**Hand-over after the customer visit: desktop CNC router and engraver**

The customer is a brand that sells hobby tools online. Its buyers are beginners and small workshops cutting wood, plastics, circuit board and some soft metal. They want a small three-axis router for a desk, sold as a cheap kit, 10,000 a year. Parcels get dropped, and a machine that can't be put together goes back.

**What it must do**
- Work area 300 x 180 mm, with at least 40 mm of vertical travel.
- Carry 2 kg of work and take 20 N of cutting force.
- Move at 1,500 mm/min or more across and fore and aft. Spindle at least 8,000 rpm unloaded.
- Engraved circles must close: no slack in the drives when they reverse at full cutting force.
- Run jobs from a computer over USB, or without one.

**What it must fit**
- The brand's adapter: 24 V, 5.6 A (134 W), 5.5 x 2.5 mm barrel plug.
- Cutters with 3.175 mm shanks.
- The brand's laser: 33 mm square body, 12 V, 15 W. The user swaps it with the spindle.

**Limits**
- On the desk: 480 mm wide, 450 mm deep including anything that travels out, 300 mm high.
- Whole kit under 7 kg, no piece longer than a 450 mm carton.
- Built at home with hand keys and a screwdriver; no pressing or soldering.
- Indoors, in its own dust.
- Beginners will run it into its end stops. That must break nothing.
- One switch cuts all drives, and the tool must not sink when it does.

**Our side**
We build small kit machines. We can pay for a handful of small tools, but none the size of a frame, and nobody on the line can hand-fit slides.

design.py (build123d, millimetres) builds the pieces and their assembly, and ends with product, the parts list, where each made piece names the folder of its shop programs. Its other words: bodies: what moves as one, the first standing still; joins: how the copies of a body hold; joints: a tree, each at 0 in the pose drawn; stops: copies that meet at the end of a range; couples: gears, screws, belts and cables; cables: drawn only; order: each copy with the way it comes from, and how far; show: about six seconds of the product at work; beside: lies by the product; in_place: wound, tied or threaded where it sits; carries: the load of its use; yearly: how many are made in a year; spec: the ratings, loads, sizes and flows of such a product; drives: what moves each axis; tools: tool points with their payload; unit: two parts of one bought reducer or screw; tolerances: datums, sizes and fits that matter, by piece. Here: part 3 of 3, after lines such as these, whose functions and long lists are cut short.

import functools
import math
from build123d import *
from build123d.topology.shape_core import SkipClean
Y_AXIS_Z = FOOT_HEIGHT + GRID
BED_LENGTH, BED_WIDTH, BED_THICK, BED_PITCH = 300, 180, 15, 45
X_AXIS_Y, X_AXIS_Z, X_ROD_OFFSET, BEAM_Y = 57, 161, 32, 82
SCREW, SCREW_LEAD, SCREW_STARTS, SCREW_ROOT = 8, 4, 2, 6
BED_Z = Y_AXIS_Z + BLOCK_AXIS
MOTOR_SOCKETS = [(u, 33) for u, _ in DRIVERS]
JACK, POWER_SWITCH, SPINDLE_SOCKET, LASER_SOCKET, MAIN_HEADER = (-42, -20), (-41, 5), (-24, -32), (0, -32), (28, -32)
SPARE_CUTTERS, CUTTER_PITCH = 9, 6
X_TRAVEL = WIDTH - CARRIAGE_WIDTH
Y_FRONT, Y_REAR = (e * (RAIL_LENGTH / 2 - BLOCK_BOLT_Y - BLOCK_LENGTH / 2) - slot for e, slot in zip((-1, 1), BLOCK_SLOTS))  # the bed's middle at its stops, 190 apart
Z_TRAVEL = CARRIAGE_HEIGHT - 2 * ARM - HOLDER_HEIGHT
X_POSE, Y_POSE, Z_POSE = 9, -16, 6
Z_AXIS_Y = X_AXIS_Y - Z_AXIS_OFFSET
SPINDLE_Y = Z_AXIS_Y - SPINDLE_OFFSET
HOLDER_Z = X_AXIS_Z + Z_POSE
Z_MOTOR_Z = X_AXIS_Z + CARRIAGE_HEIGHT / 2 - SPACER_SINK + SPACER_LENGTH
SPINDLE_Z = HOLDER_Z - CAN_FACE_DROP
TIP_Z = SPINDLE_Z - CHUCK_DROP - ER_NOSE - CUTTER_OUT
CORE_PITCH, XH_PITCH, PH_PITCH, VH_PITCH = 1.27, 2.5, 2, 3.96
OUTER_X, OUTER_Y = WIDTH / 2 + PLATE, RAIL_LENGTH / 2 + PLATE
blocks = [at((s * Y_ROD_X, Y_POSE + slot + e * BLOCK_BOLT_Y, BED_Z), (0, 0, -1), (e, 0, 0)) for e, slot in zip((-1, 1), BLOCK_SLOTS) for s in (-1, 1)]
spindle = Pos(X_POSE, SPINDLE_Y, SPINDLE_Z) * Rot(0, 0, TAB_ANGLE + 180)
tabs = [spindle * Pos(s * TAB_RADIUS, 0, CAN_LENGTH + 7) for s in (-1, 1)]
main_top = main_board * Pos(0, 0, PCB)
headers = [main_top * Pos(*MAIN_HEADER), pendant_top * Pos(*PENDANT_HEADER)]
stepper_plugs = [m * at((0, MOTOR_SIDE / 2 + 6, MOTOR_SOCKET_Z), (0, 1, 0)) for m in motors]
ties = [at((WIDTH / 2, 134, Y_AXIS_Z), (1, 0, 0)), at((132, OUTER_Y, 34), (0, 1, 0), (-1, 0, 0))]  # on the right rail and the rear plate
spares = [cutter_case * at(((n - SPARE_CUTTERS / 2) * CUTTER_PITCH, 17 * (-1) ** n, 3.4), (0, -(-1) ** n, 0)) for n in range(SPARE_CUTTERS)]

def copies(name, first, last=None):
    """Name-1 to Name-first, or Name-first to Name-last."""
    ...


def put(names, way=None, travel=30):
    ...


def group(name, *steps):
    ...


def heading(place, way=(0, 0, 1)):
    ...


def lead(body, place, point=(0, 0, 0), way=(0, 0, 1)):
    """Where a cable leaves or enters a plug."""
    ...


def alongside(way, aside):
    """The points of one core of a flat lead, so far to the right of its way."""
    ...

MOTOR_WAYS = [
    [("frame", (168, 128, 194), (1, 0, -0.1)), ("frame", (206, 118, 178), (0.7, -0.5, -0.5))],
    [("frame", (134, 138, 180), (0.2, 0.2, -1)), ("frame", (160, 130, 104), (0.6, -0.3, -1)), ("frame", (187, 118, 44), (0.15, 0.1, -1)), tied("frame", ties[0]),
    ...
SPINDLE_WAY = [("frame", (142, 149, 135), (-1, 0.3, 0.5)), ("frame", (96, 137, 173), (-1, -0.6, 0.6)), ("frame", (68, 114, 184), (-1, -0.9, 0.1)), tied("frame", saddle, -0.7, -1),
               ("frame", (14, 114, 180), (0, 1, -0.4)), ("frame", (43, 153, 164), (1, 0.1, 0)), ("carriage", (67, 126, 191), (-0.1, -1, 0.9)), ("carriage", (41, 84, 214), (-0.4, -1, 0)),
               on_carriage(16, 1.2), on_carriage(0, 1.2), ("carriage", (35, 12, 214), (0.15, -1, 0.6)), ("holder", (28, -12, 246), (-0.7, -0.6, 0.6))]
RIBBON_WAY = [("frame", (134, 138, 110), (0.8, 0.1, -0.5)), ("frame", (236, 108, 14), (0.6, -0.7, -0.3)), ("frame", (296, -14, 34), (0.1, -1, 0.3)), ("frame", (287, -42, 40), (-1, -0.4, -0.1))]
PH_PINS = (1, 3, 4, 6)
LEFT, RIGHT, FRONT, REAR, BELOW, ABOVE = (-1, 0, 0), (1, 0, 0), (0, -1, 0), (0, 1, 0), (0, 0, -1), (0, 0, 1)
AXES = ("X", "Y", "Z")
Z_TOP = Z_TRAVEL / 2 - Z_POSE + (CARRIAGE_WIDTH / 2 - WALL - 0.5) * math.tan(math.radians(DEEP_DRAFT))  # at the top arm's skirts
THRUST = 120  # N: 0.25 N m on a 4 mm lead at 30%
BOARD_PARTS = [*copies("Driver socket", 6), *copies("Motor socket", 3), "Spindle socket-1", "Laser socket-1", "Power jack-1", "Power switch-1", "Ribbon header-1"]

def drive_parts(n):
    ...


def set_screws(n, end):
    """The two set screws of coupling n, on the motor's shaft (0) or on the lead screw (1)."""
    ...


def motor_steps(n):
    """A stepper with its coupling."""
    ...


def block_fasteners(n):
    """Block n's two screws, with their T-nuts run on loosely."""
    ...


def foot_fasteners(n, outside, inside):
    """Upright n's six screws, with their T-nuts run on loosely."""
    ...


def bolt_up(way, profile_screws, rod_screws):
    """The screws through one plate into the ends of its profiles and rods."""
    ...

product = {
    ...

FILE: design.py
    "bodies": {
        "frame": [],
        "bed": ["Bed-1", *copies("Bearing block", 4), "Nut block-1", *copies("Block screw", 10), *copies("Bed nut", 10), *copies("Bushing", 4),
                "Fixed nut-2", *copies("Nut screw", 3, 4), "Backlash spring-2", "Floating nut-2"],
        "carriage": ["Carriage-1", *copies("Bushing", 5, 8), *copies("Z rod", 2), *copies("Motor spacer", 4), "Stepper-3", *copies("Tie screw", 9, 12), "Stepper plug-3",
                     *copies("Z motor screw", 4), "Fixed nut-1", *copies("Nut screw", 2), "Backlash spring-1", "Floating nut-1", "Carriage tie-1"],
        "holder": ["Holder-1", *copies("Z bushing", 4), "Clamp screw-1", "Clamp nut-1", "Fixed nut-3", *copies("Nut screw", 5, 6), "Backlash spring-3", "Floating nut-3",
                   "Spindle motor-1", *copies("Tab receptacle", 2)],
        "X screw": drive_parts(1),
        "Y screw": drive_parts(2),
        "Z screw": drive_parts(3),
        "spindle": ["Spindle rotor-1", "Chuck-1", *copies("Chuck screw", 2), "Collet-1", "Collet nut-1", "Cutter-1"],
    },
    "joins": [  # the set screws, the clamp screw and the motor screws also get thread locker, which isn't listed
        ["End bearing-1", "Left upright-1", "press"], ["End bearing-2", "Front plate-1", "press"],
        *[[f"Bushing-{n}", f"Bearing block-{n}", "press"] for n in range(1, 5)],
        *[[c, "Carriage-1", "press"] for c in copies("Bushing", 5, 8) + copies("Z rod", 2)],
        *[[c, "Holder-1", "press"] for c in copies("Z bushing", 4)],
        ["Chuck-1", "Spindle rotor-1", "press"],
        ["Spindle motor-1", "Holder-1", "clamp"], ["Cutter-1", "Collet-1", "clamp"],
        *[[c, "Main board-1", "solder"] for c in BOARD_PARTS],
        *[[c, "Controller board-1", "solder"] for c in [*copies("Yellow key", 6), *copies("Red key", 2), "Display-1", "Ribbon header-2", "Card socket-1", "USB socket-1"]],
        *[[f"Heat sink-{n}", f"Driver module-{n}", "glue"] for n in (1, 2, 3)],
        ["Cable tie-1", "Side rail-2", "glue"], ["Cable tie-2", "Rear plate-1", "glue"], ["Carriage tie-1", "Carriage-1", "tie"],
        *[[c, "Spindle motor-1", "press"] for c in copies("Tab receptacle", 2)],
        *[[f"Driver module-{(n + 1) // 2}", f"Driver socket-{n}", "press"] for n in range(1, 7)],
        *[[f"{a}-{n}", f"{b}-{n}", "press"] for a, b, count in (("Motor plug", "Motor socket", 3), ("Stepper plug", "Stepper", 3), ("Ribbon plug", "Ribbon header", 2), ("Spindle plug", "Spindle socket", 1))
          for n in range(1, count + 1)],
        *[[f"Cutter cap-{n}", f"Cutter-{n + 1}", "press"] for n in range(1, SPARE_CUTTERS + 1)],
        *[[c, "Cutter case-1", "rests"] for c in copies("Cutter cap", SPARE_CUTTERS)],
    ],
    "joints": [
        {"name": "Y", "type": "slide", "on": "frame", "moves": "bed", "at": [0, Y_POSE, Y_AXIS_Z], "axis": REAR, "range": [Y_FRONT - Y_POSE, Y_REAR - Y_POSE]},
        {"name": "X", "type": "slide", "on": "frame", "moves": "carriage", "at": [X_POSE, X_AXIS_Y, X_AXIS_Z], "axis": RIGHT, "range": [-X_TRAVEL / 2 - X_POSE, X_TRAVEL / 2 - X_POSE]},
        {"name": "Z", "type": "slide", "on": "carriage", "moves": "holder", "at": [X_POSE, Z_AXIS_Y, HOLDER_Z], "axis": ABOVE, "range": [-Z_TRAVEL / 2 - Z_POSE, Z_TOP]},
        {"name": "spindle", "type": "hinge", "on": "holder", "moves": "spindle", "at": [X_POSE, SPINDLE_Y, SPINDLE_Z], "axis": BELOW},
        {"name": "X screw", "type": "hinge", "on": "frame", "moves": "X screw", "at": [OUTER_X, X_AXIS_Y, X_AXIS_Z], "axis": RIGHT},
        {"name": "Y screw", "type": "hinge", "on": "frame", "moves": "Y screw", "at": [0, OUTER_Y, Y_AXIS_Z], "axis": REAR},
        {"name": "Z screw", "type": "hinge", "on": "carriage", "moves": "Z screw", "at": [X_POSE, Z_AXIS_Y, Z_MOTOR_Z], "axis": ABOVE},
    ],
    "stops": [
        {"joint": "Y", "at": Y_FRONT - Y_POSE, "between": ["Bearing block-1", "Front plate-1"]}, {"joint": "Y", "at": Y_REAR - Y_POSE, "between": ["Bearing block-3", "Rear plate-1"]},
        {"joint": "X", "at": -X_TRAVEL / 2 - X_POSE, "between": ["Carriage-1", "Left upright-1"]}, {"joint": "X", "at": X_TRAVEL / 2 - X_POSE, "between": ["Carriage-1", "Right upright-1"]},
        {"joint": "Z", "at": -Z_TRAVEL / 2 - Z_POSE, "between": ["Holder-1", "Carriage-1"]}, {"joint": "Z", "at": Z_TOP, "between": ["Holder-1", "Carriage-1"]},
    ],
    "couples": [{"follows": f"{axis} screw", "drive": axis, "ratio": -360 / SCREW_LEAD, "between": [f"{axis} lead screw-1", f"Fixed nut-{n}"], "unit": True} for n, axis in enumerate(AXES, 1)],
    "drives": [
        *[{"joint": axis, "by": [f"Stepper-{n}", f"Stepper rotor-{n}"], "rated": THRUST, "peak": THRUST, "speed": speed} for n, (axis, speed) in enumerate(zip(AXES, (33, 33, 16)), 1)],
        {"joint": "spindle", "by": ["Spindle motor-1", "Spindle rotor-1"], "rated": 0.07, "peak": 0.07, "speed": 60000},  # the peak is at the board's current limit
    ],
    "tools": [{"on": "Cutter-1", "at": [X_POSE, SPINDLE_Y, TIP_Z], "payload_kg": 0}, {"on": "Bed-1", "at": [0, Y_POSE, BED_Z + BED_THICK], "payload_kg": 2}],
    "carries": [{"on": ["Bed-1"], "newtons": 20}],
    "beside": [*copies("Clamp plate", 4), *copies("Clamp bolt", 4), *copies("Wing nut", 4), *copies("Jack screw", 4),
               "Cutter case-1", *copies("Cutter", 2, SPARE_CUTTERS + 1), *copies("Cutter cap", SPARE_CUTTERS), "Laser module-1", "Laser fan-1", "Goggle lens-1", "Goggle frame-1",
               "Chuck spanner-1", "Nut spanner-1"],
    # Rails: 24 V 5.6 A from the outside adapter through the 8 A jack, a 6.3 A fuse in its holder and the 8 A power switch, which cuts all drives;
    #        12 V 3 A from the XL4015 for the laser port; 5 V 0.3 A from the AP63205 step-down converter (0.2 W lost) for the logic and the handheld controller.
    # X, Y, Z stepper: 1.33 A from A4988 modules 1, 2, 3 on 24 V, each by a four-core lead from an XH to a PH plug.
    # Spindle: 24 V 4.2 A, switched by the MOSFET, by a red and a black 0.75 mm2 wire from the VH plug to the two tabs. A shunt and a comparator
    #          chop it at 4.2 A at a start or a jam; with 1.1 A for the steppers and the logic the adapter gives 5.3 A at most.
    # Handheld controller: 5 V, ground and serial lines on the eight-core ribbon. There are no brakes, encoders or limit switches.
    # The laser takes the spindle's place and plugs into the three-pin port; its lead and the adapter are left out
    "cables": [
        *[{"d": 1.2, "finish": f"{colour} plastic", "through": [lead("frame", main_top, (u - k * XH_PITCH, v, 10)), *alongside(way, k * CORE_PITCH), lead(body, place, ((pin - 3.5) * PH_PITCH, 0, 2), BELOW)]}
          for (u, v), way, body, place in zip(MOTOR_SOCKETS, MOTOR_WAYS, ("frame", "frame", "carriage"), stepper_plugs)
          for k, pin, colour in zip((-1.5, -0.5, 0.5, 1.5), PH_PINS, ("black", "#1e7a34", "#c0281e", "#2446d0"))],
        *[{"d": 2, "finish": f"{colour} plastic", "through": [lead("frame", main_top, (SPINDLE_SOCKET[0] - k * VH_PITCH, SPINDLE_SOCKET[1], 12)), *alongside(SPINDLE_WAY, 2.1 * k), lead("holder", tab, (0, 0, 5), BELOW)]}
          for k, colour, tab in zip((0.5, -0.5), ("#c0281e", "black"), tabs)],
        *[{"d": 1.2, "finish": "#d0d0d0 plastic", "through": [lead("frame", headers[0], (-aside, 0, 14)), *alongside(RIBBON_WAY, aside), lead("frame", headers[1], (-aside, 0, 14), BELOW)]}
          for aside in ((n - 3.5) * CORE_PITCH for n in range(8))],
    ],
    # T-nuts go on their screws first and slide into the slots with their part. These screws are tightened last, the blocks' from below with the machine on its back,
    # once the bed has been run from stop to stop and has lined the blocks up on the rods.
    "order": [
        *[group(f"block {n}", put(f"Bearing block-{n}"), put(f"Bushing-{n}", heading(p, FRONT), 40), *block_fasteners(n)) for n, p in enumerate(blocks, 1)],
        group("nut block", put("Nut block-1"), *block_fasteners(5), put("Fixed nut-2", REAR), put(copies("Nut screw", 3, 4), REAR), put("Backlash spring-2", FRONT), put("Floating nut-2", FRONT),
              put("Y lead screw-1", REAR, 170)),
        group("X motor", *motor_steps(1)),
        group("Y motor", *motor_steps(2)),
        group("Z drive", *motor_steps(3), put(copies("Motor spacer", 4), BELOW), put("Z lead screw-1", BELOW), *set_screws(3, 1)),
        group("front plate", put("Front plate-1"), put("End bearing-2", REAR)),
        group("rear plate", put("Rear plate-1"), put("@Y motor", REAR, 40), put(copies("Motor screw", 5, 8), FRONT)),
        group("left upright", put("Left upright-1"), put("End bearing-1", RIGHT), *foot_fasteners(1, LEFT, RIGHT)),
        group("right upright", put("Right upright-1"), put("@X motor", RIGHT, 40), put(copies("Motor screw", 4), LEFT), *foot_fasteners(2, RIGHT, LEFT)),
        group("holder", put("Holder-1"), put(copies("Z bushing", 2), ABOVE, 40), put(copies("Z bushing", 3, 4), ABOVE), put("Fixed nut-3", BELOW), put(copies("Nut screw", 5, 6), BELOW),
              put("Backlash spring-3", ABOVE), put("Floating nut-3", ABOVE), put("Clamp nut-1", RIGHT), put("Clamp screw-1", FRONT, 50)),
        group("carriage", put("Carriage-1"), put(copies("Bushing", 5, 6), RIGHT, 65), put(copies("Bushing", 7, 8), RIGHT, 35), put("@holder", FRONT, 60), put(copies("Z rod", 2), ABOVE, 100),
              put("@Z drive", ABOVE, 110), put(copies("Z motor screw", 4), BELOW, 120),
              put("Fixed nut-1", RIGHT, 40), put(copies("Nut screw", 2), RIGHT, 40), put("Backlash spring-1", LEFT, 40), put("Floating nut-1", LEFT), put("X lead screw-1", RIGHT, 240)),
        group("spindle", put(["Spindle motor-1", "Spindle rotor-1"]), put("Chuck-1", BELOW), put("Chuck screw-1", heading(spindle, RIGHT)), put("Chuck screw-2", heading(spindle, LEFT)),
              put(["Collet-1"], BELOW), put("Collet nut-1", BELOW), put("Cutter-1", BELOW)),
        group("main board", put("Main board-1"), put(BOARD_PARTS, REAR), put(copies("Driver module", 3), REAR), put(copies("Heat sink", 3), REAR),
              put(copies("Board screw", 4), REAR), put(copies("Board spacer", 4), FRONT), put(copies("Board nut", 4), FRONT)),
        group("saddle", put("Cable saddle-1"), put("Saddle screw-1", REAR), put("Board nut-5", FRONT)),
        group("gantry", put("@left upright"), put(copies("Beam", 2) + copies("X rod", 2), RIGHT), bolt_up(LEFT, (9, 10), (5, 6)), put("@carriage", RIGHT, 390), put("@saddle", RIGHT, 160),
              put("@main board", RIGHT, 110), put("@right upright", RIGHT), bolt_up(RIGHT, (11, 12), (7, 8)), *set_screws(1, 1)),
        group("controller board", put("Controller board-1"), put(["Card socket-1", "USB socket-1"], ABOVE), put([*copies("Yellow key", 6), *copies("Red key", 2), "Display-1", "Ribbon header-2"], ABOVE)),
        group("controller", put("Bottom cover-1"), put(copies("Cover spacer", 4), ABOVE), put("@controller board", ABOVE), put(copies("Cover spacer", 5, 8), ABOVE), put("Top cover-1", ABOVE),
              put(copies("Cover screw", 4), ABOVE), put(copies("Cover nut", 4), BELOW)),
        *[group(f"clamp {n}", put(f"Clamp plate-{n}"), put(f"Clamp bolt-{n}", BELOW, 50), put(f"Wing nut-{n}", ABOVE, 50), put(f"Jack screw-{n}", ABOVE)) for n in range(1, 5)],
        *[group(f"cutter {n}", put(f"Cutter-{n + 1}"), put(f"Cutter cap-{n}", heading(p, BELOW))) for n, p in enumerate(spares, 1)],
        put("@rear plate"), put(copies("Side rail", 2) + copies("Y rod", 2), FRONT), bolt_up(REAR, range(1, 5), (1, 2)),
        *[put(f"@block {n}", FRONT, 220) for n in (3, 4, 1, 2)], put("@nut block", FRONT, 300), *set_screws(2, 1), put("Bed-1", RIGHT, 340),
        put("@gantry", FRONT, 270), put("@front plate", FRONT), bolt_up(FRONT, range(5, 9), (3, 4)),
        put("@spindle", ABOVE, 160),
        put([*copies("Motor plug", 3), "Spindle plug-1", "Ribbon plug-1", "Stepper plug-1", "Stepper plug-3"], REAR, 60), put("Stepper plug-2", RIGHT), put(copies("Tab receptacle", 2), ABOVE),
        *[put(f"Cable tie-{n}", heading(p)) for n, p in enumerate(ties, 1)], {"put": ["Carriage tie-1"], "in_place": "tied"},
        put("@controller", ABOVE), put("Ribbon plug-2", ABOVE),
        *[put(f"@clamp {n}", ABOVE, 60) for n in range(1, 5)],
        put("Cutter case-1", ABOVE), *[put(f"@cutter {n}", ABOVE) for n in range(1, SPARE_CUTTERS + 1)], put(["Laser module-1", "Laser fan-1"], ABOVE),
        put(["Goggle lens-1", "Goggle frame-1"], ABOVE, 60), put(["Chuck spanner-1", "Nut spanner-1"], ABOVE),
    ],
    "show": [
        {"move": {"X": -120, "Y": -50, "Z": 12, "spindle": 1440}, "seconds": 1.2},
        {"move": {"Z": -28, "spindle": 2880}, "seconds": 0.8},
        {"move": {"X": 100, "spindle": 5760}, "seconds": 1.4},
        {"move": {"Y": 70, "spindle": 7920}, "seconds": 1},
        {"move": {"X": -120, "spindle": 10800}, "seconds": 1.4},
        {"move": {"Y": -50, "spindle": 12960}, "seconds": 1},
        {"move": {"X": 0, "Y": 0, "Z": 0, "spindle": 14400}, "seconds": 1.2},
    ],
    "spec": {
        "grams": 5900,
        "volts": 24, "watts": 134,
        "loads": [{"on": "Bed-1", "newtons": 20, "way": BELOW}, {"on": "Collet nut-1", "newtons": 20, "way": RIGHT}],
    },
}
